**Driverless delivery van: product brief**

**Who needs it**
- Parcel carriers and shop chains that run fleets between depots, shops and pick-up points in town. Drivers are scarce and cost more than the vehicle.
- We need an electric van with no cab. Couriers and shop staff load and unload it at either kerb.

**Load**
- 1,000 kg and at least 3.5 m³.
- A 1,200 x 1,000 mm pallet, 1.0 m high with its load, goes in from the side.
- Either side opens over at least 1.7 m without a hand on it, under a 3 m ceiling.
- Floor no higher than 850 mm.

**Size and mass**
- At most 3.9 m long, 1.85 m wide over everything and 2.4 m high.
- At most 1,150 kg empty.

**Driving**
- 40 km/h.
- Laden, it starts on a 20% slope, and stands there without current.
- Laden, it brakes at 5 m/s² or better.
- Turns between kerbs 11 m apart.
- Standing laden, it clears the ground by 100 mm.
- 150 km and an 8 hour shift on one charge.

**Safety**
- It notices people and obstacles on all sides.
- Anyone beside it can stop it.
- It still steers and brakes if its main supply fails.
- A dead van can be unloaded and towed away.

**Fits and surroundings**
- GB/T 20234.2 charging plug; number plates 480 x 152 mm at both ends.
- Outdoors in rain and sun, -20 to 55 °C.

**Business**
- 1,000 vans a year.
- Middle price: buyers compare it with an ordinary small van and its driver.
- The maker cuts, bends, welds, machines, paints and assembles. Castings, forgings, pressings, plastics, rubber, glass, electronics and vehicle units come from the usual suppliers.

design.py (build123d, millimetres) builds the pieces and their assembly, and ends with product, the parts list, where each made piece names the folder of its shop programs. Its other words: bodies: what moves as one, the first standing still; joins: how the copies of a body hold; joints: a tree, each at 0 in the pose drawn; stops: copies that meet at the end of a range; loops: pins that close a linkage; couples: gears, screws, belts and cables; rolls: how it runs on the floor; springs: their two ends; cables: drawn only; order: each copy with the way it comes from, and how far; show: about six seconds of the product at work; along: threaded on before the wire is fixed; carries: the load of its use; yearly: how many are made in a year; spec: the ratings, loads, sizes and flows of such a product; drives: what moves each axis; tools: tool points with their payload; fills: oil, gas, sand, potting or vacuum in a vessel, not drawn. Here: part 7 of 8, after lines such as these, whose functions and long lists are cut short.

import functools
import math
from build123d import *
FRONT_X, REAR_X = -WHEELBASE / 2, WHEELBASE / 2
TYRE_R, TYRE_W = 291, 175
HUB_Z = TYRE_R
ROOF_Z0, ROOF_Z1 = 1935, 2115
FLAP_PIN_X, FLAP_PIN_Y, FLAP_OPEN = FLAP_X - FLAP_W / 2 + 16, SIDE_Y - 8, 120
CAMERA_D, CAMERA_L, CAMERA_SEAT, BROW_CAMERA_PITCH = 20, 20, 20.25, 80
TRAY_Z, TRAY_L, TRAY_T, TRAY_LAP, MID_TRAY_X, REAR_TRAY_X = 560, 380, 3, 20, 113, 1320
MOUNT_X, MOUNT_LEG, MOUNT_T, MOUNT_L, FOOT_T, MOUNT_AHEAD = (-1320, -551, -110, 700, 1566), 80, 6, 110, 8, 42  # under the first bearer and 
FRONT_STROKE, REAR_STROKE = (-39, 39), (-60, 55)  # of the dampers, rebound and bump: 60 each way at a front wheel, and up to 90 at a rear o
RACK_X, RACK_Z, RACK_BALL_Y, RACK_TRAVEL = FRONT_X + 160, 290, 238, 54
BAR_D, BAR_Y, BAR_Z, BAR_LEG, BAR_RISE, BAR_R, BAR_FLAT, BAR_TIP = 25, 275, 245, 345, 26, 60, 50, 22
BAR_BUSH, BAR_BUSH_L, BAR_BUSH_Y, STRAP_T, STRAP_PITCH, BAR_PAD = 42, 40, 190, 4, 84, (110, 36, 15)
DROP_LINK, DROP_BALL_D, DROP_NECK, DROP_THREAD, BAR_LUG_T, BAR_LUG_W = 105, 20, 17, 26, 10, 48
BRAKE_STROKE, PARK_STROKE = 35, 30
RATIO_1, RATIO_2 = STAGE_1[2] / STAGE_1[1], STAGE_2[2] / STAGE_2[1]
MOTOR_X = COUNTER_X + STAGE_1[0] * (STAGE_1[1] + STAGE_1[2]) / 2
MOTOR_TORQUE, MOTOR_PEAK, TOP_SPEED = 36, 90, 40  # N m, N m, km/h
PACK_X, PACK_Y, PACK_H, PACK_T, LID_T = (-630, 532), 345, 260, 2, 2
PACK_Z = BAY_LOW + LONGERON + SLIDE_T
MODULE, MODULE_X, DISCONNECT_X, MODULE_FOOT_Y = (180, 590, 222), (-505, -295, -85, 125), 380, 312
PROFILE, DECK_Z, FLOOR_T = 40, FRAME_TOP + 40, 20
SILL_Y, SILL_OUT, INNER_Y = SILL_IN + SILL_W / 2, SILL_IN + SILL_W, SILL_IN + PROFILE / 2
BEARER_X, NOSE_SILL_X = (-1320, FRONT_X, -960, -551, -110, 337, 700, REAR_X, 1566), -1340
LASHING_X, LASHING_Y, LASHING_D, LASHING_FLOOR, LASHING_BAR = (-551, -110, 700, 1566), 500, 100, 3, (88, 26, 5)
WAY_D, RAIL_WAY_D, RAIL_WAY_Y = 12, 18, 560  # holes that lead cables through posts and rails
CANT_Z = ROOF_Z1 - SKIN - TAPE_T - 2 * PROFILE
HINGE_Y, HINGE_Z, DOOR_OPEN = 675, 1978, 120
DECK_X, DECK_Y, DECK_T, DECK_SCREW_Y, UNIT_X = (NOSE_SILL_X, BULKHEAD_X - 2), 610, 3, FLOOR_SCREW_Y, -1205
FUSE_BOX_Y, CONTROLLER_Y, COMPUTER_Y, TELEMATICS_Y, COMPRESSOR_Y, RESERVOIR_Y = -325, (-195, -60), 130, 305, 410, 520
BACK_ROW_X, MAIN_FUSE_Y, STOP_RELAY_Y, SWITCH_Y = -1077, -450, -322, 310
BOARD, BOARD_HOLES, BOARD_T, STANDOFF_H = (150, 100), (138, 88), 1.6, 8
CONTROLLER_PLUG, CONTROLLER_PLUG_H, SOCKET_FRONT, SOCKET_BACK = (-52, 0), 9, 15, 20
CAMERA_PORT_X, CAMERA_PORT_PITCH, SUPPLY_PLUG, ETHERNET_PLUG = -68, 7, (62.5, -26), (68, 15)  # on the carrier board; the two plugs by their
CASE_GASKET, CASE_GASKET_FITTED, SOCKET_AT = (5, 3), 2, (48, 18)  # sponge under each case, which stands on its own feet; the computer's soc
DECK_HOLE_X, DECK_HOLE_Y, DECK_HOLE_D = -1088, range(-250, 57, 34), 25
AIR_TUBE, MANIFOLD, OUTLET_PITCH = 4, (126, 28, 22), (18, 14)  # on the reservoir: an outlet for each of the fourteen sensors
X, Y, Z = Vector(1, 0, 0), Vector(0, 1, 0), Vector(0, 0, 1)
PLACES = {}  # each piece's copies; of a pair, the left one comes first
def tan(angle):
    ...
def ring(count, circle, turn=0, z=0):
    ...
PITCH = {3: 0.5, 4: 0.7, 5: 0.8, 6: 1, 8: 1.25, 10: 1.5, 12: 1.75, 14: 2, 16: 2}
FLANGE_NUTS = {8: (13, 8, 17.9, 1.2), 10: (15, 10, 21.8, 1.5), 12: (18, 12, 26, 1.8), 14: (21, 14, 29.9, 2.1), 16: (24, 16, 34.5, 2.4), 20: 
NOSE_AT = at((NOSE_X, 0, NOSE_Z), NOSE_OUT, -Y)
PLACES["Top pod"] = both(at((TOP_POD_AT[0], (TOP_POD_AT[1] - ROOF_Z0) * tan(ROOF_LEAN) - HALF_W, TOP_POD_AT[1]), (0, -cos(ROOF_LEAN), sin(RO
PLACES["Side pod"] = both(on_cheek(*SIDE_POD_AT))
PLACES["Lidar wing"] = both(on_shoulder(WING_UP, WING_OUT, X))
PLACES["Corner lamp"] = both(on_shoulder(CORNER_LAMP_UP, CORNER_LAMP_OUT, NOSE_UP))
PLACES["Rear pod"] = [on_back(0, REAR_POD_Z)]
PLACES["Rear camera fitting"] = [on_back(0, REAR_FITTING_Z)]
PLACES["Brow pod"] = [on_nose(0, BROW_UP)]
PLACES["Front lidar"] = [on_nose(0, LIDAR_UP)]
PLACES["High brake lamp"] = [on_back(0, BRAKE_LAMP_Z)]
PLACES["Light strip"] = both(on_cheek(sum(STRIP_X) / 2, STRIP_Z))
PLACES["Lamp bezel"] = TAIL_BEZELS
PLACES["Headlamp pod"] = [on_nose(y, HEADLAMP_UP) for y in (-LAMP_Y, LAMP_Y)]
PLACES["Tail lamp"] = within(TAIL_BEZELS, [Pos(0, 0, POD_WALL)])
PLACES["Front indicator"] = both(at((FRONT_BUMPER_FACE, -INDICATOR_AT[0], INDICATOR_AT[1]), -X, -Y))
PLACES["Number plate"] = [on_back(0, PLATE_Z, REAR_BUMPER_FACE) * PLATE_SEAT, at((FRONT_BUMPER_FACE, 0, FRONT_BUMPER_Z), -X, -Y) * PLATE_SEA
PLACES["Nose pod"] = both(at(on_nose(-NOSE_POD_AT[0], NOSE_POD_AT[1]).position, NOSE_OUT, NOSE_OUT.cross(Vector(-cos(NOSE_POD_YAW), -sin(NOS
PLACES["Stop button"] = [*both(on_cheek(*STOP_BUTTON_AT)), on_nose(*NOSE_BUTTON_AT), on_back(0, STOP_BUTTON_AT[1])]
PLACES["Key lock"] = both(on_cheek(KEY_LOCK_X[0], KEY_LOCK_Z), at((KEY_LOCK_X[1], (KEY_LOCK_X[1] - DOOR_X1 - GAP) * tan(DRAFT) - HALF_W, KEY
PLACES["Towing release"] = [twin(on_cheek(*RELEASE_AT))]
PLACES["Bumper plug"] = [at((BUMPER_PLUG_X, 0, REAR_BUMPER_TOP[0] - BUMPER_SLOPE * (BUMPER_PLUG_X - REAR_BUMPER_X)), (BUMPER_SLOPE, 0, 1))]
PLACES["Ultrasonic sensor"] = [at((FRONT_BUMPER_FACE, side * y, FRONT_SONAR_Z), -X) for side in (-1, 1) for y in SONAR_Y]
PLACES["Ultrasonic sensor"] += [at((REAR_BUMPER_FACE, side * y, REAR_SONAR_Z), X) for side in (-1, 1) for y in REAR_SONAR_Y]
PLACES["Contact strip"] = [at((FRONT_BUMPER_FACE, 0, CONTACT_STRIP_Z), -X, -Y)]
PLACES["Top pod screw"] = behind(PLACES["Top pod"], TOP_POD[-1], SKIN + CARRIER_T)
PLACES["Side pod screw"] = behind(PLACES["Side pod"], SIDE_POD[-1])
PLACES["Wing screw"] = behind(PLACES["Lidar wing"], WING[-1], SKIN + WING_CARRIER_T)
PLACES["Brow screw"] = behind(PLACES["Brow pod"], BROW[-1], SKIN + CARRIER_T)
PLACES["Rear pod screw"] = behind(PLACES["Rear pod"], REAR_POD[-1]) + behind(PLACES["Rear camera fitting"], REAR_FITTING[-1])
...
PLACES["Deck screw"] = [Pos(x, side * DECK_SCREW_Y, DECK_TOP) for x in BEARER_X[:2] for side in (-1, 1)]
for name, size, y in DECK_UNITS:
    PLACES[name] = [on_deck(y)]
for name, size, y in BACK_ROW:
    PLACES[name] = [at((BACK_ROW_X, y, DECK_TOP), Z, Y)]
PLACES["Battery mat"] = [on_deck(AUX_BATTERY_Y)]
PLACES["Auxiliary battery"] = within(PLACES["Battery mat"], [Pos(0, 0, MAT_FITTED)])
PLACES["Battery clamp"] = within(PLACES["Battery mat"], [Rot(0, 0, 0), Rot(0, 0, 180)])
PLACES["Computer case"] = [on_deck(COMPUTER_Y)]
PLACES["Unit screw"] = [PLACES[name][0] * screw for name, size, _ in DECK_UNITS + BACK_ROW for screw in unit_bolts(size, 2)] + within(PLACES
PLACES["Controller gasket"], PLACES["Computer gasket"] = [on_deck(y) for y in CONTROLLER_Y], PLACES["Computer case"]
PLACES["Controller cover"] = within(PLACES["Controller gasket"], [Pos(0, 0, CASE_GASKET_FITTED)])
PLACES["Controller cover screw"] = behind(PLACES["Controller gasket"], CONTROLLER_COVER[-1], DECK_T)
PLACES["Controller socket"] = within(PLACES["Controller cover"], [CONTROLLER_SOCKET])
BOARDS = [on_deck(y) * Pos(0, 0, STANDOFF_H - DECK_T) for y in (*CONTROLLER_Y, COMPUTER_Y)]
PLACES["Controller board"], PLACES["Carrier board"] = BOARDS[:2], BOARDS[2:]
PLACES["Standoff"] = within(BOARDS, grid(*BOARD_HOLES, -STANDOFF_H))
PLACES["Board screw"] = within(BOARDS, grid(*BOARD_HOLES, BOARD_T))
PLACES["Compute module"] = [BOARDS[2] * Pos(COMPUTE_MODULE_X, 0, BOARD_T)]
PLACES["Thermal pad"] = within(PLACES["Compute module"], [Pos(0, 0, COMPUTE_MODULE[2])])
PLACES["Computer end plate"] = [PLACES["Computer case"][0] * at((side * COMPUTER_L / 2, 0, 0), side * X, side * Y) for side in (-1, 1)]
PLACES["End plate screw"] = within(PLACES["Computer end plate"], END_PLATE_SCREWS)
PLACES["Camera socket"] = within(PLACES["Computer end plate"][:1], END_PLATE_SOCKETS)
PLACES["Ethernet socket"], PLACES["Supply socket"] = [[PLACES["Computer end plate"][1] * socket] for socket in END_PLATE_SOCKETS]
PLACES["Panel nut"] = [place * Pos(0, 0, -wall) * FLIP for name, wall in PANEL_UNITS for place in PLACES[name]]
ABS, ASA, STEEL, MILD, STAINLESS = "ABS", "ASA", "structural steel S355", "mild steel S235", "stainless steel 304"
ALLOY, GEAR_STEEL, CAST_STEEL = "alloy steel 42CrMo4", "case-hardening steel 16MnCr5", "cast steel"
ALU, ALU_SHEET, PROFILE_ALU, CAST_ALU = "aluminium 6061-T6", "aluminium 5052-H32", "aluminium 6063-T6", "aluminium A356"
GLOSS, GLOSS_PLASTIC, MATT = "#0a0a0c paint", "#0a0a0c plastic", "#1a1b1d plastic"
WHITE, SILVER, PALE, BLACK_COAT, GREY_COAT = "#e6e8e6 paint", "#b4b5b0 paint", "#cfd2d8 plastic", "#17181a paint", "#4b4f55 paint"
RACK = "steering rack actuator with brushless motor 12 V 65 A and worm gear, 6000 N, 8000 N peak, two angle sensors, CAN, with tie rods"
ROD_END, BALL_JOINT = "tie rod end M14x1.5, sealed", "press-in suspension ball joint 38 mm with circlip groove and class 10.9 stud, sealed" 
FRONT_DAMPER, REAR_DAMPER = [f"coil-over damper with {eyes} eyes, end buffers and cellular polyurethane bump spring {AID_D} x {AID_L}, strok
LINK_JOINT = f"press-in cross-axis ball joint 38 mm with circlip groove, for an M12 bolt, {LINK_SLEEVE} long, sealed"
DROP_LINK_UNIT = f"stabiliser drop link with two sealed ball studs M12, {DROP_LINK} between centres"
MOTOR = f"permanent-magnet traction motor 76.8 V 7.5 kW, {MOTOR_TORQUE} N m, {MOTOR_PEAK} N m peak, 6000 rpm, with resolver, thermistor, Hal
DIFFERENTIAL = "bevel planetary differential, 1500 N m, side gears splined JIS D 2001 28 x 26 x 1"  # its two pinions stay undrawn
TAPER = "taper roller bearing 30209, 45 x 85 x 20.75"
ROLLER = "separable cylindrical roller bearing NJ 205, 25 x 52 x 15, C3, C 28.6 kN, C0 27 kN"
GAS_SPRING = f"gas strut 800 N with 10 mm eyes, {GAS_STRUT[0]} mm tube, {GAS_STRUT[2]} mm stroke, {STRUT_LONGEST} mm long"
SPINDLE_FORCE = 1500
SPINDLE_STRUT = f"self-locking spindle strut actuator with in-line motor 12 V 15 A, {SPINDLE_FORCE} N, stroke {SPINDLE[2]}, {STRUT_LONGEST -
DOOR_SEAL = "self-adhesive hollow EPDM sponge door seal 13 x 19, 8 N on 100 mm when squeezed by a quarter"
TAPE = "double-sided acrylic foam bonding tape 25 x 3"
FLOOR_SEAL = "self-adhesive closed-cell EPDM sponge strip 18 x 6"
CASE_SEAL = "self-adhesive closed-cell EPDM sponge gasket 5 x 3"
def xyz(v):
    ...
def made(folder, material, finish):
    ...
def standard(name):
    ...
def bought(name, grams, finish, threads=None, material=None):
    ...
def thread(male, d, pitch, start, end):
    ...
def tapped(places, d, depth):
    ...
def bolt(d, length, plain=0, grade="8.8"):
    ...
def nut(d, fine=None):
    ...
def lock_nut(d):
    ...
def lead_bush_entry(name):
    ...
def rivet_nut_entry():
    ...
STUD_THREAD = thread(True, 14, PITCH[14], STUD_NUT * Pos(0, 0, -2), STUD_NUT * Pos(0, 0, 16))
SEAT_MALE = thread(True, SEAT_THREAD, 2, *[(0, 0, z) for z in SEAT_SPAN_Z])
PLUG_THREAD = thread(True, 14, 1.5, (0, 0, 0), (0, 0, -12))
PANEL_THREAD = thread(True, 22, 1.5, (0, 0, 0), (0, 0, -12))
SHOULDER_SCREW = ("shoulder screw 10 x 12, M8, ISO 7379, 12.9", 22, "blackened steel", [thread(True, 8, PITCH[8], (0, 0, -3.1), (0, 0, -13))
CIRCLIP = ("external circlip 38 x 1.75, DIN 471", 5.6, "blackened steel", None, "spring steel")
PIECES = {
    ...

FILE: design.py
    "Front damper body": bought(FRONT_DAMPER, 1500, BLACK_COAT, [SEAT_MALE]),
    "Front damper rod": bought(FRONT_DAMPER, 950, "chrome"),
    "Front bump spring": bought(FRONT_DAMPER, 70, "#d9c27a rubber", material="foam"),
    "Damper sleeve": made("damper_sleeve", STAINLESS, "stainless steel"),
    "Rear damper body": bought(REAR_DAMPER, 1500, BLACK_COAT, [SEAT_MALE]),
    "Rear damper rod": bought(REAR_DAMPER, 950, "chrome"),
    "Rear damper ball": bought(REAR_DAMPER, 100, "steel"),
    "Rear bump spring": bought(REAR_DAMPER, 70, "#d9c27a rubber", material="foam"),
    "Spring seat": bought("coil-over spring seat M56x2", 60, "aluminium", [thread(False, SEAT_THREAD, 2, (0, 0, -SPRING_SEAT_H), (0, 0, 0))]),
    "Seat lock ring": bought("coil-over lock nut M56x2, slotted", 25, "aluminium", [thread(False, SEAT_THREAD, 2, (0, 0, 0), (0, 0, LOCK_RING_H))]),
    "Front spring": made("front_spring", "spring steel", BLACK_COAT),
    "Rear spring": made("rear_spring", "spring steel", BLACK_COAT),
    "Eye bolt": bolt(12, 80),
    "Eye nut": nut(12),
    "Steering rack housing": bought(RACK, 8200, "aluminium", tapped(unit_feet(RACK_FOOT), 10, -22)),
    "Steering rack": bought(RACK, 2200, "steel"),
    "Tie rod": bought(RACK, 330, "steel", [thread(True, 14, 1.5, (0, 0, TIE_ROD_L - END_SHANK - 20), (0, 0, TIE_ROD_L - END_SHANK + END_THREAD - 8))]),
    "Tie rod end": bought(ROD_END, 240, "steel", [thread(False, 14, 1.5, (END_SHANK, 0, 0), (END_SHANK - END_THREAD, 0, 0))]),
    "Tie rod end stud": bought(ROD_END, 170, "steel", [STUD_THREAD]),
    "Tie rod end nut": lock_nut(14),
    "Tie rod lock nut": standard("ISO4035 M14x1.5"),
    "Unit bolt": bolt(10, 25),
    "Trailing link": made("trailing_link", STEEL, BLACK_COAT),
    "Link seat": made("ball_joint_seat", STEEL, BLACK_COAT),
    "Link joint socket": bought(LINK_JOINT, 130, "steel"),
    "Link joint ball": bought(LINK_JOINT, 100, "steel"),
    "Link joint clip": bought(*CIRCLIP),
    "Stabiliser bar": made("stabiliser_bar", ALLOY, BLACK_COAT),
    "Stabiliser pad": made("stabiliser_pad", STEEL, BLACK_COAT),
    "Stabiliser bush": bought(f"half of a split polyurethane stabiliser bush for a {BAR_D} mm bar", 30, "#c9a227 plastic", material="TPU"),
    "Stabiliser strap": bought(f"stabiliser bush clamp {BAR_BUSH} x {BAR_BUSH}, holes {STRAP_PITCH} apart, zinc plated", 195, "zinc steel", material="steel"),
    "Stabiliser bolt": bolt(10, 16),
    "Stabiliser lug": made("stabiliser_lug", STEEL, BLACK_COAT),
    "Drop link": bought(DROP_LINK_UNIT, 170, BLACK_COAT, material="steel"),
    "Drop link stud": bought(DROP_LINK_UNIT, 70, "steel", [thread(True, 12, PITCH[12], (0, 0, DROP_NECK + 4), (0, 0, DROP_NECK + DROP_THREAD))], "steel"),
    "Stabiliser nut": lock_nut(12),
    # Rear axle
    "Left gear case": made("left_gear_case", CAST_ALU, "aluminium"),
    "Right gear case": made("right_gear_case", CAST_ALU, "aluminium"),
    "Case bolt": standard("ISO4762 M8x25"),
    "Case dowel": standard("ISO2338 8x20"),
    "Drain plug": bought("magnetic screw plug M14x1.5 with captive NBR seal, steel, hexagon socket 6", 17, "zinc steel", [PLUG_THREAD]),
    "Breather plug": bought("breather plug M14x1.5 with captive NBR seal, brass, hexagon socket 6", 30, "brass", [PLUG_THREAD]),
    "Motor stator": bought(MOTOR, 17500, "aluminium", [*tapped(HUB_HOLES, 10, MOTOR_THREAD), thread(False, MOTOR_PORT, 1.5, MOTOR_PORT_AT, (0, 0, MOTOR_L - MOTOR_TAIL_T))]),
    "Motor rotor": bought(MOTOR, 9000, "steel"),
    "Motor plug": bought(f"screw plug M{MOTOR_PORT}x1.5 with captive NBR seal, steel, zinc plated, hexagon socket 12", 58, "zinc steel", [thread(True, MOTOR_PORT, 1.5, (0, 0, 0), (0, 0, -SCREW_PLUGS[MOTOR_PORT][2]))]),
    "Motor bolt": standard("ISO4762 M10x30"),
    "Motor pinion": made("motor_pinion", GEAR_STEEL, "steel"),
    "Motor key": bought("parallel key DIN6885 A 6 x 6 x 20, steel C45", 5, "steel", material="steel"),
    "Countershaft": made("countershaft", GEAR_STEEL, "steel"),
    "Counter gear": made("counter_gear", GEAR_STEEL, "steel"),
    "Counter key": bought("parallel key DIN6885 A 8 x 7 x 25, steel C45", 10, "steel", material="steel"),
    "Roller bearing outer ring": bought(ROLLER, 100, "steel", material="bearing steel"),
    "Roller bearing inner ring": bought(ROLLER, 35, "steel", material="bearing steel"),
    "Final gear": made("final_gear", GEAR_STEEL, "steel"),
    "Final gear bolt": standard("ISO4762 M10x25"),
    "Differential case": bought(DIFFERENTIAL, 4300, "cast iron"),
    "Side gear": bought(DIFFERENTIAL, 380, "steel"),
    "Taper bearing outer ring": bought(TAPER, 158, "steel", material="bearing steel"),
    "Taper bearing inner ring": bought(TAPER, 322, "steel", material="bearing steel"),
    "Bearing shim": bought("shim ring 45 x 55 x 0.5, DIN 988, chosen from 0.2 to 0.8", 3, "steel", material="steel"),
    "Shaft seal": bought("rotary shaft seal 30 x 47 x 7, type A, nbr", 10, "black rubber", material="rubber NBR"),
    "Long half shaft": made("long_half_shaft", ALLOY, "steel"),
    "Short half shaft": made("short_half_shaft", ALLOY, "steel"),
    "Half shaft nut": bought("self-locking axle nut M20x1.5 with staking collar, class 10, zinc plated", 65, "zinc steel", [thread(False, 20, 1.5, (0, 0, 0), (0, 0, FLANGE_NUTS[20][1]))], "steel"),
    "Long axle tube": made("long_axle_tube", STEEL, BLACK_COAT),
    "Short axle tube": made("short_axle_tube", STEEL, BLACK_COAT),
    "Axle flange": made("axle_flange", STEEL, BLACK_COAT),
    "Axle flange bolt": bolt(12, 30),
    "Flange dowel": standard("ISO2338 12x24"),
    "Axle end plate": made("axle_end_plate", STEEL, BLACK_COAT),
    "Axle bracket": made("axle_bracket", STEEL, BLACK_COAT),
    "Tower leg": made("tower_leg", STEEL, BLACK_COAT),
    "Tower web": made("tower_web", STEEL, BLACK_COAT),
    "Tower top": made("tower_top", STEEL, BLACK_COAT),
    # Cargo box
    "Sill": made("sill", PROFILE_ALU, BLACK_COAT),
    "Nose sill": made("nose_sill", PROFILE_ALU, BLACK_COAT),
    "Bearer": made("bearer", PROFILE_ALU, BLACK_COAT),
    "Door post": made("door_post", PROFILE_ALU, BLACK_COAT),
    "Nose strut": made("nose_strut", PROFILE_ALU, BLACK_COAT),
    "Brow stub": made("brow_stub", PROFILE_ALU, BLACK_COAT),
    "Cant rail": made("cant_rail", PROFILE_ALU, BLACK_COAT),
    "Roof bow": made("roof_bow", PROFILE_ALU, BLACK_COAT),
    "Back post": made("back_post", PROFILE_ALU, BLACK_COAT),
    "Back stub": made("back_stub", PROFILE_ALU, BLACK_COAT),
    "Back rail": made("back_rail", PROFILE_ALU, BLACK_COAT),
    "Bulkhead rail": made("back_rail", PROFILE_ALU, BLACK_COAT),
    "Nose beam": made("back_rail", PROFILE_ALU, BLACK_COAT),
    "Bulkhead post": made("bulkhead_post", PROFILE_ALU, BLACK_COAT),
    "Lining post": made("bulkhead_post", PROFILE_ALU, BLACK_COAT),
    "Strut bracket": made("strut_bracket", PROFILE_ALU, BLACK_COAT),
    "Nose carrier": made("nose_carrier", ALU_SHEET, BLACK_COAT),
    "Wing carrier": made("wing_carrier", ALU_SHEET, BLACK_COAT),
    "Pod carrier": made("pod_carrier", ALU_SHEET, BLACK_COAT),
    "Header": made("header", PROFILE_ALU, BLACK_COAT),
    "Nose bow": made("nose_bow", ALU_SHEET, BLACK_COAT),
    "Box foot": made("box_foot", ALU, BLACK_COAT),
    "Hinge cheek": made("hinge_cheek", ALU, BLACK_COAT),
    "Post boss": made("post_boss", ALU, BLACK_COAT),
    "Box bolt": bolt(12, 30),
    "Box nut": nut(12),
    "Roof tape": bought(TAPE, round(0.05 * ROOF_TAPE_L), "#d8d8d4 rubber", material="foam"),
    "Nose tape": bought(TAPE, round(0.05 * NOSE_TAPE_L), "#d8d8d4 rubber", material="foam"),
    "Back tape": bought(TAPE, round(0.05 * BACK_TAPE_L), "#d8d8d4 rubber", material="foam"),
    "Pillar tape": bought(TAPE, round(0.05 * PILLAR_TAPE_L), "#d8d8d4 rubber", material="foam"),
    "Floor board": made("floor_board", "plywood", "#4a3a2c paint"),
    "Rear floor board": made("rear_floor_board", "plywood", "#4a3a2c paint"),
    "Floor screw": standard("TAPPING 4.8x25"),
    "Lashing ring": bought(f"sunk lashing ring in a round pan {LASHING_D} x {FLOOR_T}, for two M8 bolts, 400 daN, zinc plated", 400, "zinc steel", material="steel"),
    "Lashing bolt": bolt(8, 65, 37),
    "Lashing plate": made("lashing_plate", ALU, BLACK_COAT),
    "Inspection port": bought("flush inspection port with screw-out lid and seal, 140 mm", 260, MATT, material="plastic"),
    "Floor side seal": bought(FLOOR_SEAL, 40, "black rubber", material="foam"),
    "Floor back seal": bought(FLOOR_SEAL, 19, "black rubber", material="foam"),
    "Corner baffle": bought("self-adhesive closed-cell EPDM sponge pad, 20 thick, cut to size", 30, "black rubber", material="foam"),
    "Nose seal": bought("self-adhesive closed-cell EPDM sponge strip 36 x 20", 130, "black rubber", material="foam"),
    "Bulkhead": made("bulkhead", ALU_SHEET, "aluminium"),
    "Hatch": made("hatch", ALU_SHEET, "aluminium"),
    "Hatch screw": standard("TAPPING 4.8x16"),
    "Side lining": made("side_lining", ALU_SHEET, "aluminium"),
    "Rear lining": made("rear_lining", ALU_SHEET, "aluminium"),
    "Roof lining": made("roof_lining", ALU_SHEET, "aluminium"),
    "Satellite aerial": bought("active multi-band satellite aerial for RTK, 5 V over coax, self-adhesive, IP67", 110, MATT, material="plastic"),
    # Wing doors
    "Door skin": made("door_skin", ALU_SHEET, WHITE),
    "Pinch strip": bought("self-adhesive pinch-protection switch strip 12 x 5, 4.5 m, 12 V, with end resistor, IP67", 260, "black rubber", material="rubber EPDM"),
    "Door lining": made("door_lining", ALU_SHEET, "aluminium"),
    "Door rail": made("door_rail", PROFILE_ALU, BLACK_COAT),
    "Lower door rail": made("lower_door_rail", PROFILE_ALU, BLACK_COAT),
    "Door stile": made("door_stile", PROFILE_ALU, BLACK_COAT),
    "Gooseneck": made("gooseneck", ALU, BLACK_COAT),
    "Door boss": made("door_boss", ALU, BLACK_COAT),
    "Hinge bush": bought("wrapped composite bush 10 x 12 x 15", 3.9, "tin-plated steel", material="mild steel strip with sintered bronze and PTFE lining"),
    "Hinge bolt": bolt(10, 50, 24),
    "Hinge nut": standard("ISO7040 M10"),
    "Hinge washer": bought("acetal spacer washer 10.5 x 20 x 2.5, chosen from 1 to 4", 0.8, MATT, material="plastic"),
    "Door pin": bought(*SHOULDER_SCREW),
    "Post pin": bought(*SHOULDER_SCREW),
    "Gas spring tube": bought(GAS_SPRING, 340, BLACK_COAT, material="steel"),
    "Gas spring rod": bought(GAS_SPRING, 300, "chrome", material="steel"),
    "Spindle strut case": bought(SPINDLE_STRUT, 1500, MATT),
    "Spindle strut rod": bought(SPINDLE_STRUT, 420, "chrome"),
    "Door latch": bought("power-cinching rotary latch 12 V 5 A, pulls 1000 N over 8 mm, with door switch, inside release lever and eye for a release cable", 620, "zinc steel"),
    "Latch screw": standard("ISO7045 M5x16"),
    "Latch nut": rivet_nut_entry(),
    "Post seal": bought(DOOR_SEAL, 95, "black rubber", material="foam"),
    "Sill seal": bought(DOOR_SEAL, 170, "black rubber", material="foam"),
    "Roof seal": bought("self-adhesive EPDM sponge strip 3.5 x 7", 12, "black rubber", material="foam"),
    "Header seal": bought(DOOR_SEAL, 155, "black rubber", material="foam"),
    # Equipment deck
    "Equipment deck": made("equipment_deck", ALU_SHEET, "aluminium"),
    "Grommet": bought("push-in cable grommet, 25 mm hole, 3 mm panel", 2, "black rubber", material="rubber EPDM"),
    "Post bush": lead_bush_entry("Post bush"),
    "Strut lead bush": lead_bush_entry("Strut lead bush"),
    "Rail bush": lead_bush_entry("Rail bush"),
    "Nose bush": lead_bush_entry("Nose bush"),
    "Wing bush": lead_bush_entry("Wing bush"),
    "Pod bush": lead_bush_entry("Pod bush"),
    "Deck screw": standard("TAPPING 4.8x16"),
    "Auxiliary battery": bought("sealed lead-acid battery 12 V 30 Ah", 9300, MATT, material="plastic"),
    "Battery mat": bought("self-adhesive rubber mat 170 x 120 x 4", 90, "black rubber", material="rubber EPDM"),
    "Battery clamp": made("battery_clamp", ALU_SHEET, BLACK_COAT),
    "Fuse box": bought("power distribution module 12 V 100 A on CAN, 32 fused and switched ways, two 20 A H-bridges with Hall inputs and current limit, and a feed of its own for the door ways, IP67", 900, MATT),
    "Main fuse block": bought("sealed main fuse block 12 V 300 A with minus stud, fuses of 200, 125, 100, 80, 80 and 50 A", 450, MATT),
    "Stop relay": bought("two-channel emergency stop relay 12 V with three force-guided 50 A contacts, IP67", 300, MATT),
    "Ethernet switch": bought("automotive Ethernet switch 12 V 4 W, five sealed ports, each with a fused 12 V 1.5 A feed, IP67", 350, "aluminium"),
    "Telematics box": bought("telematics box 12 V 6 W with 5G and its aerials, RTK satellite receiver with two coax inputs, and inertial unit", 380, MATT),
    "Air compressor": bought("air compressor 12 V 10 A, 6 bar, with pressure switch", 2100, "aluminium"),
    "Air reservoir": bought("air reservoir 0.8 l, 8 bar, with four 12 V solenoid valves on a manifold with 14 push-in outlets for 4 mm tube", 1050, "aluminium"),
    "Unit screw": standard("TAPPING 4.8x16"),
    "Controller board": made("controller_board", "FR4", "green"),
    "Controller cover": made("controller_cover", ASA, MATT),
    "Controller gasket": bought(CASE_SEAL, 2, "black rubber", material="foam"),
    "Controller socket": bought("keyed 20-way panel socket M22 with a lead to a Micro-Fit 3.0 plug, IP67", 35, MATT, [PANEL_THREAD], "plastic"),
    "Controller cover screw": standard("TAPPING 3.5x13"),
    "Carrier board": made("carrier_board", "FR4", "green"),
    "Compute module": bought("driving computer module 12 V 25 W with heat spreader", 75, "aluminium"),
    "Thermal pad": bought("thermal gap pad 50 x 40 x 2", 12, "#8fa6c4 rubber", material="silicone"),
    "Computer case": made("computer_case", PROFILE_ALU, "black anodised aluminium"),
    "Computer end plate": made("computer_end_plate", ALU_SHEET, "aluminium"),
    "Computer gasket": bought(CASE_SEAL, 2, "black rubber", material="foam"),
    "Camera socket": bought("keyed six-way coax panel socket M22 with leads to MMCX plugs, IP67", 40, MATT, [PANEL_THREAD], "plastic"),
    "Ethernet socket": bought("keyed Ethernet panel socket M22 with a lead to a JST PH plug, IP67", 25, MATT, [PANEL_THREAD], "plastic"),
    "Supply socket": bought("keyed four-way panel socket M22, 10 A, with a lead to a JST VH plug, IP67", 25, MATT, [PANEL_THREAD], "plastic"),
    "End plate screw": standard("TAPPING 3.5x13"),
    "Standoff": standard("STANDOFF M3x8"),
    "Board screw": standard("ISO7045 M3x8"),
}

# ======== What moves, and what holds together ========

def each(name, *numbers):
    """The copies of a piece, or those with the given numbers."""
    return [f"{name}-{k}" for k in numbers or range(1, len(PLACES[name]) + 1)]


def share(k, count, *names):
    """The kth of count equal shares of each piece's copies, counted from 0."""
    return [copy for name in names for size in [len(PLACES[name]) // count] for copy in each(name)[k * size:(k + 1) * size]]


def every(*names):
    return share(0, 1, *names)


def place_of(copy):
    name, number = copy.rsplit("-", 1)
    return PLACES[name][int(number) - 1]


def way_of(place):
    return Plane(place).z_dir


SIDES = ((0, "left", -1), (1, "right", 1))
WHEELS = ("left front wheel", "right front wheel", "left rear wheel", "right rear wheel")
ARM_NAMES = ("left lower arm", "right lower arm", "left upper arm", "right upper arm", "rear arm")
ARM_PLATES = each("Long wishbone", 1, 2) + each("Short wishbone") + each("Long wishbone", 3)
DAMPER_NAMES = ("left front damper", "right front damper", "left rear damper", "right rear damper")
DAMPER_BODIES, DAMPER_RODS, SPRINGS, BUMP_SPRINGS = [every(f"Front {part}", f"Rear {part}") for part in ("damper body", "damper rod", "spring", "bump spring")]
HUBS, HUB_BEARINGS = every("Front hub", "Rear hub"), every("Front hub bearing", "Rear hub bearing")
KNUCKLES, HALF_SHAFTS, AXLE_TUBES = every("Left knuckle", "Right knuckle"), every("Long half shaft", "Short half shaft"), every("Long axle tube", "Short axle tube")
GEAR_CASES = every("Left gear case", "Right gear case")


def door_bosses(k, name="Door boss"):
    """A door's two strut bosses and two striker bosses."""
    return each(name, 2 * k + 1, 2 * k + 2, 2 * k + 5, 2 * k + 6)


BODIES = {
    "body": every("Side rail"),
    "rack": every("Steering rack"),
    "brake plunger": every("Brake plunger"),
    "parking rod": every("Parking rod"),
    "charge flap": every("Charge flap", "Flap keeper", "Flap pin", "Flap pin ring", "Flap washer"),
    "stabiliser": [*every("Stabiliser bar"), *each("Drop link stud", 2), *each("Stabiliser nut", 2)],
    "stabiliser right leg": [*each("Drop link stud", 4), *each("Stabiliser nut", 4)],
    "axle": [*GEAR_CASES, *AXLE_TUBES, *every("Case bolt", "Case dowel", "Drain plug", "Breather plug", "Motor stator", "Motor plug", "Motor bolt", "Roller bearing outer ring", "Taper bearing outer ring", "Shaft seal", "Axle flange",
                                              "Axle flange bolt", "Flange dowel", "Axle end plate", "Axle bracket", "Stabiliser lug", "Tower leg", "Tower web", "Tower top", "Rear hub bearing", "Rear hub bolt", "Rear caliper bolt"),
             *every("Rear caliper"), *each("Ball joint stud", 5), *each("Ball joint nut", 5), *each("Link joint ball", 2, 4), *each("Rear damper ball", 1, 2), *each("Eye bolt", 3, 4, 10, 12), *each("Eye nut", 3, 4, 10, 12),
             *each("Drop link stud", 1, 3), *each("Stabiliser nut", 1, 3)],
    "motor rotor": every("Motor rotor", "Motor pinion", "Motor key"),
    "countershaft": every("Countershaft", "Counter gear", "Counter key", "Roller bearing inner ring"),
    "differential": every("Differential case", "Final gear", "Final gear bolt", "Bearing shim", "Taper bearing inner ring"),
}
for k, arm in enumerate(ARM_NAMES):
    BODIES[arm] = [ARM_PLATES[k], *share(k, 5, "Wishbone tube", "Thrust collar", "Wishbone gusset", "Wishbone bush", "Ball joint seat", "Ball joint socket", "Ball joint clip")]
for k, (wheel, damper) in enumerate(zip(WHEELS, DAMPER_NAMES)):
    BODIES[wheel] = [HUBS[k], *share(k, 4, "Tyre", "Wheel rim", "Wheel nut", "Wheel cover", "Cover screw", "Hub cap", "Cap ring", "Brake disc")]
    BODIES[damper], BODIES[f"{damper} rod"] = [DAMPER_BODIES[k], *share(k, 4, "Spring seat", "Seat lock ring")], [DAMPER_RODS[k], BUMP_SPRINGS[k]]
for k, side, _ in SIDES:
    BODIES[f"{side} lower arm"] += [*share(k, 2, "Arm clevis"), *each("Damper sleeve", k + 1), *each("Eye bolt", k + 1), *each("Eye nut", k + 1)]
    BODIES[f"{side} knuckle"] = [KNUCKLES[k], *each("Ball joint stud", k + 1, k + 3), *each("Ball joint nut", k + 1, k + 3), *each("Front caliper", k + 1),
                                 *share(k, 2, "Tie rod end stud", "Tie rod end nut", "Front hub bearing", "Front hub bolt", "Front caliper bolt")]
    BODIES[f"{side} tie rod"] = share(k, 2, "Tie rod", "Tie rod end", "Tie rod lock nut")
    BODIES[f"{side} link"] = share(k, 2, "Trailing link", "Link seat", "Link joint socket", "Link joint clip")
    BODIES[f"{side} drop link"] = share(k, 2, "Drop link")
    BODIES[f"{side} rear wheel"] += [HALF_SHAFTS[k], *share(k, 2, "Side gear", "Half shaft nut")]
    BODIES[f"{side} door"] = [*share(k, 2, "Door skin", "Pinch strip", "Door lining", "Door rail", "Lower door rail", "Door stile", "Gooseneck", "Hinge bush"), *door_bosses(k), *door_bosses(k, "Door pin")]
    for part in ("Gas spring tube", "Gas spring rod", "Spindle strut case", "Spindle strut rod"):
        BODIES[f"{side} {part.lower()}"] = share(k, 2, part)


def paired(how, firsts, seconds):
    """Joins two lists of copies in their order; the shorter is spread evenly over the longer."""
    firsts, seconds = [each(names) if isinstance(names, str) else names for names in (firsts, seconds)]
    count = max(len(firsts), len(seconds))
    return [[firsts[k * len(firsts) // count], seconds[k * len(seconds) // count], how] for k in range(count)]


def crossed(how, firsts, seconds):
    return [[first, second, how] for first in firsts for second in seconds]


# Screws that turn or shake and have no serrated flange or lock nut (final gear, gear case, wheel covers, strut pins) go in with thread locker, which stays undrawn
# So does the liquid gasket between the gear case's halves and under the motor, and the sealant under the pods and in the seams of roof, nose, pillars and rear panel
JOINS = [
    # Frame
    *crossed("weld", every("Side rail"), every("Cross member", "Rear beam", "Mid tray", "Rear tray")),
    *paired("weld", "Side rail", "Outrigger"), *paired("weld", "Outrigger", "Outrigger cap"), *paired("weld", "Side rail", "Box mount"),
    *crossed("weld", every("Crash tube"), ["Cross member-1", "Front beam-1"]),
    *paired("weld", every("Suspension plate", "Bay plate"), each("Cross member", 2, 3, 4, 5)),
    *crossed("weld", every("Bay plate"), every("Longeron")), *crossed("weld", every("Battery slide"), every("Longeron")), *paired("weld", "Battery slide", "Bay plate"),
    *crossed("weld", every("Front brace"), ["Suspension plate-1", "Cross member-1"]), *paired("weld", "Side rail", "Bay gusset"), *crossed("weld", ["Bay plate-2"], every("Bay gusset", "Stabiliser pad")),
    *paired("weld", each("Rear tray") + 3 * each("Mid tray"), "Tray nut"), *paired("crimp", every("Front beam", "Rear beam"), "Bumper nut"), *paired("crimp", "Front beam", "Sounder nut"),
    *crossed("weld", every("Arm hanger"), ["Bay plate-2", "Cross member-8", "Hanger web-1"]), *paired("weld", "Hanger web", ["Cross member-8"]), *crossed("weld", ["Tow post-1"], ["Cross member-7", "Tow receiver-1"]),
    *crossed("weld", ["Tow brace-1"], every("Tow post", "Rear beam")),
    *paired("weld", "Tow receiver", "Tow collar"), *crossed("weld", every("Beam post"), every("Front beam", "Lower beam")), *paired("weld", "Skirt stay", [*each("Box mount", 1), *each("Bay plate"), *each("Box mount", len(MOUNT_X) + 1), *each("Bay plate")]),
    *paired("weld", "Spring doubler", every("Side rail", "Outrigger")), *paired("weld", "Frame clevis", [*each("Spring doubler"), "Bay plate-2", "Bay plate-2"]),

    *crossed("weld", ["Battery tray-1"], every("Battery end plate", "Battery bar", "Battery lug", "Battery side rim", "Battery end rim")), *paired("weld", each("Battery end plate", 2, 1), "Battery end rim"),
    *paired("weld", each("Battery lug", 2, 1), "Battery nut"), *crossed("glue", every("Battery side rim", "Battery end rim"), ["Lid gasket-1"]), *paired("snap", "Battery lid", "Turret grommet"),
    # Suspension
    *paired("weld", ARM_PLATES, "Wishbone tube"), *paired("weld", ARM_PLATES, "Ball joint seat"), *paired("weld", ARM_PLATES[:2], "Arm clevis"),
    *paired("weld", ARM_PLATES, "Wishbone gusset"), *paired("weld", "Wishbone tube", "Wishbone gusset"), *paired("weld", "Wishbone tube", "Thrust collar"),
    *paired("press", "Wishbone tube", "Wishbone bush"), *paired("press", "Ball joint seat", "Ball joint socket"), *paired("snap", "Ball joint socket", "Ball joint clip"),
    *paired("weld", "Trailing link", "Link seat"), *paired("press", "Link seat", "Link joint socket"), *paired("snap", "Link joint socket", "Link joint clip"), *paired("clamp", "Stabiliser strap", "Stabiliser bush"),
    # Axle. The hub caps ride on O-rings in the hubs' grooves.
    *[join for part in ("Axle flange", "Axle end plate", "Axle bracket", "Stabiliser lug") for join in paired("weld", AXLE_TUBES, part)],
    *crossed("weld", every("Tower leg", "Tower web"), ["Long axle tube-1", "Tower top-1"]), *paired("weld", "Tower leg", "Tower web"),
    *[join for part in ("Roller bearing outer ring", "Taper bearing outer ring", "Shaft seal", "Flange dowel") for join in paired("press", GEAR_CASES, part)],
    *crossed("press", GEAR_CASES[:1], every("Case dowel")), *crossed("press", ["Countershaft-1"], every("Counter gear", "Roller bearing inner ring")),
    *paired("press", "Differential case", "Taper bearing inner ring"), *paired("press", "Motor rotor", "Motor pinion"), *paired("press", HUBS, "Cap ring"), *paired("press", "Cap ring", "Hub cap"),
    *paired("press", 2 * KNUCKLES + ["Tower top-1"], "Ball joint stud"), *paired("press", KNUCKLES, "Tie rod end stud"),  # each taper is drawn into its seat by its nut
    # Skeleton and linings
    *paired("weld", "Sill", "Nose sill"), *crossed("weld", every("Nose sill"), each("Bearer")[:3]), *crossed("weld", every("Sill"), each("Bearer")[3:]),
    *paired("weld", "Box foot", each("Bearer", *[BEARER_X.index(x) + 1 for x in MOUNT_X]) * 2),
    *paired("weld", "Sill", "Door post"), *paired("weld", "Cant rail", "Door post"), *paired("weld", "Nose sill", "Nose strut"), *paired("weld", "Nose strut", "Brow stub"),
    *paired("weld", "Brow stub", each("Door post", 1, 3)), *crossed("weld", every("Cant rail"), every("Roof bow")), *crossed("weld", every("Nose strut"), every("Nose bow")),
    *paired("weld", "Back stub", each("Door post", 2, 4)), *paired("weld", "Back stub", "Back post"), *crossed("weld", every("Back post"), every("Back rail")),
    *paired("weld", "Hinge cheek", each("Cant rail") * 2), *paired("weld", each("Hinge cheek")[:4], "Header"), *paired("weld", "Post boss", ["Door post-1", "Strut bracket-1", "Door post-3", "Strut bracket-2"]), *paired("crimp", "Door post", "Latch nut"),
    *crossed("weld", every("Nose strut"), every("Nose beam", "Bulkhead rail")), *crossed("weld", every("Bulkhead post"), ["Bearer-2", "Bulkhead rail-1"]),
    *paired("weld", "Nose beam", "Nose carrier"), *paired("weld", "Nose strut", "Wing carrier"), *paired("weld", each("Door post", 1, 3), "Pod carrier"), *paired("weld", each("Door post", 2, 4), "Strut bracket"),
    *paired("weld", each("Bearer", *[BEARER_X.index(x) + 1 for x in LASHING_X]), "Lashing plate"), *paired("crimp", ["Sill-1"], "Sill nut"), *paired("glue", "Rear floor board", "Inspection port"),
    *paired("glue", "Sill", "Floor side seal"), *paired("glue", ["Back rail-1"], "Floor back seal"), *paired("glue", each("Back stub", 1, 3), "Corner baffle"), *paired("glue", ["Bearer-1"], "Nose seal"),
    *crossed("glue", ["Rear lining-1"], every("Back rail", "Back stub")), *paired("weld", "Nose sill", "Lining post"), *paired("glue", "Side lining", "Lining post"),
    *crossed("glue", ["Bulkhead-1"], every("Bulkhead post", "Bulkhead rail", "Nose strut")), *paired("glue", "Side lining", each("Door post", 1, 3)), *paired("glue", "Roof lining", "Roof bow"), *paired("glue", "Roof lining", "Satellite aerial"),
    # Doors
    *[join for k in (0, 1) for rails in [share(k, 2, "Door rail", "Lower door rail")] for stiles in [share(k, 2, "Door stile")]
      for join in crossed("weld", rails, stiles) + crossed("glue", share(k, 2, "Door skin", "Door lining"), rails + stiles)],
    *paired("weld", "Gooseneck", each("Door stile", 1, 4, 5, 8)), *paired("weld", "Gooseneck", "Door rail"), *paired("glue", "Door skin", "Pinch strip"),
    *paired("weld", "Door boss", each("Gooseneck") + each("Door stile", 1, 4, 5, 8)), *paired("press", "Gooseneck", "Hinge bush"),
    *paired("glue", "Post seal", "Door post"), *paired("glue", "Sill seal", "Sill"), *paired("glue", "Header seal", "Header"), *paired("glue", "Roof cap", "Roof seal"),
    # Skin
    *[join for tape, *sides in (("Roof tape", "Roof cap", "Roof bow"), ("Nose tape", "Nose", "Nose bow"), ("Back tape", "Rear panel", "Back rail"), ("Pillar tape", every("Left rear pillar", "Right rear pillar"), "Back post"))
      for side in sides for join in paired("glue", tape, side)],
    *paired("glue", every("Left cheek", "Right cheek"), "Cheek hanger"), *paired("glue", every("Front bumper", "Rear bumper"), "Bumper hanger"),
    *paired("glue", "Skirt hanger", every("Left skirt", "Left rear quarter", "Right skirt", "Right rear quarter")),
    *paired("glue", every("Left cheek", "Right cheek"), "Light strip"), *paired("glue", "Nose", "Corner lamp"), *paired("glue", every("Rear bumper", "Front bumper"), "Number plate"),
    *crossed("glue", ["Front bumper-1"], each("Ultrasonic sensor", 1, 2, 3, 4) + each("Contact strip")), *crossed("glue", ["Rear bumper-1"], each("Ultrasonic sensor", 5, 6, 7, 8)), *paired("press", "Flap pin", "Flap pin ring"), *paired("glue", "Charge flap", "Flap keeper"),
    *paired("snap", "Left rear quarter", "Push latch"), *paired("snap", "Rear bumper", "Bumper plug"), *paired("glue", "Arch liner", "Liner rib"), *paired("glue", "Front bumper", "Front indicator"),
    *[join for hanger in ("Stay hanger", "Sliding hanger") for join in paired("glue", every("Left skirt", "Right skirt"), hanger)], *paired("glue", "Right rear quarter", "Quarter hanger"),
    *paired("glue", "Camera", every("Top pod", "Side pod", "Rear pod", "Rear camera fitting") + 3 * each("Brow pod") + each("Nose pod")),
    *paired("press", "Equipment deck", "Standoff"), *paired("solder", "Carrier board", "Compute module"), *paired("glue", "Compute module", "Thermal pad"), *paired("snap", "Equipment deck", "Grommet"),
    *paired("press", "Door post", "Post bush"), *paired("press", each("Door post", 2, 4), "Strut lead bush"), *paired("press", each("Back rail")[1:], "Rail bush"), *paired("press", "Nose carrier", "Nose bush"),
    *paired("press", "Wing carrier", "Wing bush"), *paired("press", "Pod carrier", "Pod bush"),
    *crossed("glue", ["Equipment deck-1"], every("Battery mat", "Controller gasket", "Computer gasket")), *paired("glue", "Computer case", "Computer end plate"),
]


def solved(miss, low, high):
    """Where miss changes its sign between low and high."""
    for _ in range(50):
        middle = (low + high) / 2
        low, high = (middle, high) if (miss(middle) > 0) == (miss(low) > 0) else (low, middle)
    return low


def swung(point, centre, axis, angle):
    return centre + (point - centre).rotate(Axis((0, 0, 0), axis), angle)


def front_squeeze(angle):
    """How far a front damper shortens when its lower arm rises by angle."""
    return FRONT_DAMPER_L - (DAMPER_TOPS[0] - swung(DAMPER_FEET[0], LOWER_AT[0].position, -X, angle)).length

def door_strut(angle):
    """A spindle strut's length with its door open by angle."""
    return (swung(STRUT_HEADS[1].position, PLACES["Gooseneck"][1].position, -X, angle) - STRUT_FEET[1].position).length


def joint(name, kind, on, moves, point, axis, span=None, **more):
    return {"name": name, "type": kind, "on": on, "moves": moves, "at": xyz(point), "axis": xyz(Vector(axis).normalized()), **({"range": list(span)} if span else {}), **more}


def loop(first, second, point, axis=None):
    return {"between": [first, second], "at": xyz(point), **({"axis": xyz(axis)} if axis else {"type": "ball"})}


FRONT_SWING = [round(solved(lambda a: front_squeeze(a) - end, -15, 15), 3) for end in FRONT_STROKE]
JOINTS = [
    joint("steering", "slide", "body", "rack", RACK_AT, Y, (-RACK_TRAVEL, RACK_TRAVEL)),
    joint("brake", "slide", "body", "brake plunger", BRAKE_AT * Pos(BRAKE_AXIS_X, 0, 0), Y, (0, BRAKE_STROKE)),
    joint("parking brake", "slide", "body", "parking rod", PLACES["Parking rod"][0] * Pos(0, 0, PARK_AXIS_Z), -X, (0, PARK_STROKE)),
    joint("charge flap", "hinge", "body", "charge flap", PLACES["Charge flap"][0], -Z, (0, FLAP_OPEN), holds_by=["Push latch-1", "Flap keeper-1"]),
    # The rear axle hangs on its arm's ball and two links; its two dampers set its height and its roll.
    joint("rear arm", "hinge", "body", "rear arm", REAR_ARM_AT, -Y),
    joint("rear axle", "ball", "rear arm", "axle", BALLS[4], X),
    joint("stabiliser", "hinge", "body", "stabiliser", BAR_AT, -Y),
    joint("stabiliser twist", "hinge", "stabiliser", "stabiliser right leg", BAR_AT, -Y, flexes="Stabiliser bar-1"),
    joint("differential", "hinge", "axle", "differential", GEARS_AT, -Y),
    joint("countershaft", "hinge", "axle", "countershaft", COUNTER_AT, -Y),
    joint("motor", "hinge", "axle", "motor rotor", MOTOR_AT, -Y),
]
LOOPS, STOPS = [], []
for k, side, out in SIDES:
    gas, spindle, front, rear = f"{side} gas spring", f"{side} spindle strut", DAMPER_NAMES[k], DAMPER_NAMES[k + 2]
    link_eyes, drop_balls = LINK_EYES[2 * k:2 * k + 2], PLACES["Drop link stud"][2 * k:2 * k + 2]
    JOINTS += [
        joint(f"{side} front suspension", "hinge", "body", f"{side} lower arm", LOWER_AT[k], out * X, FRONT_SWING),
        joint(f"{side} upper arm", "hinge", "body", f"{side} upper arm", UPPER_AT[k], out * X),
        joint(f"{side} knuckle", "ball", f"{side} lower arm", f"{side} knuckle", BALLS[k], BALLS[k + 2].position - BALLS[k].position),
        joint(f"{side} tie rod", "ball", "rack", f"{side} tie rod", RACK_BALLS[k], way_of(PLACES["Tie rod"][k])),
        joint(f"{front} swing", "hinge", f"{side} lower arm", front, DAMPER_FEET[k], X),
        joint(front, "slide", front, f"{front} rod", DAMPER_FEET[k], way_of(DAMPERS[k])),
        joint(f"{rear} swing", "ball", "axle", rear, DAMPER_FEET[k + 2], way_of(DAMPERS[k + 2])),
        joint(rear, "slide", rear, f"{rear} rod", DAMPER_FEET[k + 2], -way_of(DAMPERS[k + 2]), REAR_STROKE),
        joint(f"{side} link", "ball", "body", f"{side} link", link_eyes[0], X),
        joint(f"{side} drop link", "ball", "axle", f"{side} drop link", drop_balls[0], Z),
        joint(WHEELS[k], "hinge", f"{side} knuckle", WHEELS[k], PLACES["Tyre"][k], -Y),
        joint(WHEELS[k + 2], "hinge", "axle", WHEELS[k + 2], PLACES["Tyre"][k + 2], -Y),
        joint(f"{side} door", "hinge", "body", f"{side} door", (DOOR_MIDDLE, out * HINGE_Y, HINGE_Z), out * X, (0, DOOR_OPEN)),
        joint(f"{gas} swing", "hinge", "body", f"{gas} rod", STRUT_FEET[2 * k], X),
        joint(gas, "slide", f"{gas} rod", f"{gas} tube", STRUT_FEET[2 * k], STRUT_HEADS[2 * k].position - STRUT_FEET[2 * k].position),
        joint(f"{spindle} swing", "hinge", "body", f"{spindle} case", STRUT_FEET[2 * k + 1], X),
        joint(spindle, "slide", f"{spindle} case", f"{spindle} rod", STRUT_FEET[2 * k + 1], STRUT_HEADS[2 * k + 1].position - STRUT_FEET[2 * k + 1].position),
    ]
    LOOPS += [loop(f"{side} upper arm", f"{side} knuckle", BALLS[k + 2]), loop(f"{side} tie rod", f"{side} knuckle", TIE_ROD_ENDS[k]),
              loop(f"{front} rod", "body", DAMPER_TOPS[k], X), loop(f"{rear} rod", "body", DAMPER_TOPS[k + 2]),
              loop(f"{side} link", "axle", link_eyes[1]), loop(f"{side} drop link", ("stabiliser", "stabiliser right leg")[k], drop_balls[1]),
              loop(f"{gas} tube", f"{side} door", STRUT_HEADS[2 * k], X), loop(f"{spindle} rod", f"{side} door", STRUT_HEADS[2 * k + 1], X)]
    STOPS += [{"joint": f"{side} front suspension", "at": end, "between": [DAMPER_BODIES[k], DAMPER_RODS[k]]} for end in FRONT_SWING]
    STOPS += [{"joint": rear, "at": end, "between": [DAMPER_BODIES[k + 2], DAMPER_RODS[k + 2]]} for end in REAR_STROKE]

RATIO, GEAR_EFFICIENCY = RATIO_1 * RATIO_2, 0.95
AXLE_TORQUE, AXLE_PEAK = [round(torque * RATIO * GEAR_EFFICIENCY) for torque in (MOTOR_TORQUE, MOTOR_PEAK)]
WHEEL_SPEED = round(math.degrees(TOP_SPEED / 3.6 * 1000 / TYRE_R))
# A spindle strut's lever is 36 mm with the door shut and 161 mm with the door level, where its weight asks most; the torque is given there
# It gives 42 W for the 207 that it draws. Closing, its current is held to 100 N at the door's lower edge, and the latches pull in the last 8 mm.
# The door reverses when a pinch strip is touched or its encoder slows; from inside, the latches' levers and the strut's clutch let it be pushed open.
# The gas strut takes a further 130 N m of the weight; its force is left out
DOOR_TORQUE = round(SPINDLE_FORCE * (door_strut(91) - door_strut(89)) / math.radians(2) / 1000)
# The brake actuator gives 10 MPa at most. The pistons share the braking 72 to 28: at 8.9 MPa (1270 and 495 N m) the laden van stops at 0.65 g, with a grip of 0.67 in front and 0.60 behind.
# The parking actuator pulls its full 2000 N only under 3 km/h: 690 N m at each rear disc, which holds the laden van on a 20% slope. Its screw holds without current.
# A stop on the move is the brake actuator's, with anti-lock. If the parking actuator loses its feed or a speed signal, it runs on its capacitors and the signal that is left:
# it pulls at once if the van isn't slowing, and eases off when the rear wheels lock. With both signals lost it waits the 4 s that such a stop takes,
# pulls 36% (250 N m at each disc, for which the empty van's rear tyres need a grip of 0.4), and pulls fully 12 s later. The towing release on the right skirt lets it go.
DRIVES = [
    {"joint": "differential", "by": ["Motor stator-1", "Motor rotor-1"], "rated": AXLE_TORQUE, "peak": AXLE_PEAK, "speed": WHEEL_SPEED},
    {"joint": "steering", "by": ["Steering rack housing-1", "Steering rack-1"], "rated": 6000, "peak": 8000, "speed": 50},
    {"joint": "brake", "by": ["Brake actuator-1", "Brake plunger-1"], "rated": 4000, "peak": 4600, "speed": 175},
    {"joint": "parking brake", "by": ["Parking actuator-1", "Parking rod-1"], "rated": 2500, "peak": 3000, "speed": 20},
    *[{"joint": f"{side} door", "by": share(k, 2, "Spindle strut case", "Spindle strut rod"), "rated": DOOR_TORQUE, "peak": DOOR_TORQUE, "speed": 10} for k, side, _ in SIDES],
]
COUPLES = [
    *[{"follows": wheel, "drive": "differential", "ratio": 1, "between": [gear, "Differential case-1"], "unit": True} for wheel, gear in zip(WHEELS[2:], each("Side gear"))],
    {"follows": "countershaft", "drive": "differential", "ratio": -RATIO_2, "between": ["Countershaft-1", "Final gear-1"]},
    {"follows": "motor", "drive": "countershaft", "ratio": -RATIO_1, "between": ["Motor pinion-1", "Counter gear-1"]},
]


# ======== Cables and pipes ========

ORANGE, BLACK, RED, BLUE, EARTH, PIPE = "#f07818 plastic", "black rubber", "#b8201c plastic", "#2f6fd0 plastic", "#8fb82a plastic", "copper"


def cable(d, finish, *points, bend=None):
    """A cable through points, bent round each corner at the radius bend, or at four diameters. A point on a moving body is (body, point)."""
    bodies, points = zip(*[(p[0], Vector(xyz(p[1]))) if isinstance(p, tuple) and len(p) == 2 else ("body", Vector(xyz(p))) for p in points])
    legs = [b - a for a, b in zip(points, points[1:])]
    room = [leg.length * (0.48 if 0 < k < len(legs) - 1 else 0.9) for k, leg in enumerate(legs)]
    through = [[bodies[0], xyz(points[0]), xyz(legs[0].normalized())]]
    for k, (body, corner, before, after) in enumerate(zip(bodies[1:], points[1:], legs, legs[1:])):
        reach = min(max((bend or 4 * d) * tan(before.get_angle(after) / 2), 2 * d), *room[k:k + 2])
        through += [[body, xyz(corner + leg.normalized() * (way * reach)), xyz(leg.normalized())] for way, leg in ((-1, before), (1, after))]
    return {"d": d, "finish": finish, "through": through + [[bodies[-1], xyz(points[-1]), xyz(legs[-1].normalized())]]}


def riding(body, *points):
    return [(body, point) for point in points]


def bowed(d, finish, first, second, bend=None, belly=None):
    """A cable that is tied along two runs of points, and hangs in a free bow from the end of the first to the start of the second. belly: where a slacker bow, untied, levels out toward the front."""
    tied, beyond = [cable(d, finish, *run, bend=bend) for run in (first, second)]
    hanging = [["body", xyz(belly), xyz(-X)]] if belly else []
    return {**tied, "through": tied["through"] + hanging + beyond["through"]}


def beside(points, off):
    """The points of a run alongside, which lies off from the last of them."""
    points = [Vector(xyz(point)) for point in points][::-1]
    ways, run = [(b - a).normalized() for a, b in zip(points, points[1:])], []
    for point, before, after in zip(points, ways[:1] + ways, ways + ways[-1:]):
        mitre = (before + after).normalized()
        run.append(point + off - before * (off.dot(mitre) / before.dot(mitre)))
        off -= mitre * (2 * off.dot(mitre))
    return run[::-1]


def in_nose(y, up, out=60):
    return (NOSE_AT * Pos(-y, up, out)).position


def into(place, depth=0, approach=60):
    """Straight through a lead hole to the back of what sits there."""
    return [place * Pos(0, 0, -approach), place * Pos(0, 0, depth)]


LOOM_Z, FLOOR_LANE_Z, LOW_LANE_Z, TRAY_LANE_Z, ROOF_LANE_Z = 890, 520, 495, TRAY_Z + 14, CANT_Z + PROFILE / 2
TURRET_Z, POLE_Z, POLE_Y = PACK_Z + PACK_H + 16, MODULE_Z + MODULE[2] - 5, 270
INVERTER_ENDS, CHARGER_ENDS, CONVERTER_ENDS = [[x + side * size[0] / 2 for side in (-1, 1)] for x, size in ((REAR_TRAY_X, INVERTER), (MID_TRAY_X, CHARGER), (MID_TRAY_X, CONVERTER))]
MOTOR_AXIS_X, TERMINAL_Z, LOOP_X = REAR_X + MOTOR_X, HUB_Z + 108, 1630
LOOP_TIE_Z, LOOP_ASIDE, BELLY_X = 510, 70, 1530  # the motor's cables hang free from this height, beside the tow post
BOWDEN_R, BOWDEN_FERRULE, PILLAR_LANE_Y = 110, 28, 670


def port(x, y, high, rise=LOOM_Z):
    """From a plug on top of a unit on the deck up to the loom."""
    return [(x, y, DECK_TOP + high), (x, y, rise)]


def from_fuses(k, rise=LOOM_Z):
    return port(UNIT_X - 60 + 17 * (k % 8), FUSE_BOX_Y - 30 + 20 * (k // 8), FUSE_BOX[2], rise)


def from_main_fuses(k, rise=LOOM_Z):
    return port(BACK_ROW_X - 12 + 24 * (k // 4), MAIN_FUSE_Y - 39 + 26 * (k % 4), MAIN_FUSES[2], rise)


def from_relay(k):
    return port(BACK_ROW_X - 14 + 14 * (k % 3), STOP_RELAY_Y - 14 + 14 * (k // 3), STOP_RELAY[2])


def from_switch(k):
    return port(BACK_ROW_X, SWITCH_Y - 60 + 24 * k, SWITCH[2])


def to_telematics(x, y=0):
    return port(UNIT_X + x, TELEMATICS_Y + y, TELEMATICS[2])[::-1]


def from_manifold(k):
    """One of the air reservoir's fourteen outlets."""
    return port(UNIT_X + OUTLET_PITCH[0] * (k // 2 - 3), RESERVOIR_Y + OUTLET_PITCH[1] * (k % 2 - 0.5), RESERVOIR[2] + MANIFOLD[2], LOOM_Z + 30)


def from_controller(k, y, x=0, rise=LOOM_Z + 40):
    """A branch of the lead in a controller's socket: 0 is the vehicle controller's, 1 the body controller's."""
    face = (PLACES["Controller socket"][k] * Pos(x, y, SOCKET_FRONT)).position
    return [face, (face.X, face.Y, rise)]


def from_socket(name):
    """From a socket in the computer's rear plate up to the loom."""
    face, corner = [(PLACES[name][0] * Pos(0, 0, z)).position for z in (SOCKET_FRONT, 50)]
    return [face, corner, (corner.X, corner.Y, LOOM_Z)]


def camera_way(k):
    """One of the twelve coaxial ways of the two camera sockets; the sixth is spare."""
    return PLACES["Camera socket"][k // 6] * ring(6, 11)[k % 6]


def from_computer(k):
    way = camera_way(k)
    return [way * Pos(0, 0, SOCKET_FRONT), way * Pos(0, 0, 40 + 2 * (k % 6)), in_nose(way.position.Y, 200)]


def under_floor(hole, off, lane, z=FLOOR_LANE_Z):
    """From the loom down through a grommet, to a lane through the frame's windows."""
    y = DECK_HOLE_Y[hole] + off
    return [(DECK_HOLE_X, y, LOOM_Z), (DECK_HOLE_X, y, z + 30), (-1000, lane, z)]


def forward(hole, off, lane):
    y = DECK_HOLE_Y[hole] + off
    return [(DECK_HOLE_X, y, LOOM_Z), (DECK_HOLE_X, y, FLOOR_LANE_Z + 20), (-1120, (y + 3 * lane) / 4, FLOOR_LANE_Z), (-1220, lane, FLOOR_LANE_Z - 10)]


def along_roof(out, k):
    """Up the nose, over the bulkhead and through a cant rail, in the kth of its four lanes."""
    y, z, lane = out * (INNER_Y - 8 + 16 * (k % 2)), ROOF_LANE_Z - 8 + 16 * (k // 2), out * (530 + 9 * k)
    return [in_nose(lane, 400), in_nose(lane, 1250, 0), (-720, y, z), (ROOF_LINING_X[1] + 22, y, z)]


def down_pillar(out, k, x, z):
    """On from the cant rail, behind the rear lining and through the rear door post at height z."""
    return [*along_roof(out, k), (ROOF_LINING_X[1] + 22, out * PILLAR_LANE_Y, ROOF_Z0 + 15), (x, out * PILLAR_LANE_Y, z + 100), (x, out * SILL_Y, z)]


def down_back(out, k, off, place):
    """On from the cant rail, through the back rails, to what sits on the rear panel."""
    y, z = out * RAIL_WAY_Y + off, place.position.Z
    return [*along_roof(out, k), (BACK_POST_X, y, ROOF_Z0 + 50), (BACK_POST_X, y, z), (BACK_POST_X, 0, z), place]


def sensor_lines(outlet, d, finish, start, *route):
    """A sensor's lead, and beside it the air tube to its nozzle. The route ends at the sensor's back."""
    side = Plane(route[-1]).y_dir
    return [cable(d, finish, *start, *beside(route, side * (-AIR_TUBE / 2))), cable(AIR_TUBE, BLUE, *from_manifold(outlet), *beside(route, side * (d / 2)))]


def socket_leads():
    """Inside the cases: each panel socket's own leads, from its back to their plugs on the board."""
    def on_carrier(*points):
        return [BOARDS[2] * Pos(x, y, BOARD_T + z) for x, y, z in points]

    def behind_socket(place, *depths):
        return [place * Pos(0, 0, -SOCKET_BACK - depth) for depth in depths]

    def round_to_edge(place, side, y, z):
        lane, edge = side * (SOCKET_AT[0] - 17), BOARD[0] / 2
        return [*behind_socket(place, 0, 20), *on_carrier((edge - 18, lane, 14), (edge + 16, lane, 14), (edge + 16, y, z), (edge - 2, y, z))]

    leads = [cable(10, BLACK, *behind_socket(socket, 0), board * Pos(*CONTROLLER_PLUG, BOARD_T + CONTROLLER_PLUG_H)) for socket, board in zip(PLACES["Controller socket"], BOARDS)]
    for port, way in enumerate((0, 1, 2, 3, 4, 6, 7, 11, 10, 8, 9)):
        y = CAMERA_PORT_PITCH * (port - 5)
        leads.append(cable(1.8, BLACK, *behind_socket(camera_way(way), 0, 26), *on_carrier((CAMERA_PORT_X + 17, y, 5), (CAMERA_PORT_X, y, 5))))
    leads += [cable(1.7, finish, *round_to_edge(PLACES["Supply socket"][0] * way, -1, SUPPLY_PLUG[1] + 3.96 * pin, 3)) for pin, (way, finish) in enumerate(zip(ring(4, 4), (RED, BLACK, BLUE, BLUE)))]
    return leads + [cable(2.5, BLUE, *round_to_edge(PLACES["Ethernet socket"][0], 1, ETHERNET_PLUG[1] + 5, 2.5))]


def camera_lines(k, way, *route):
    """The kth camera's, from a way of the computer's sockets."""
    return sensor_lines(k, 3, BLACK, from_computer(way), *route, PLACES["Camera"][k] * Pos(0, 0, -CAMERA_L))
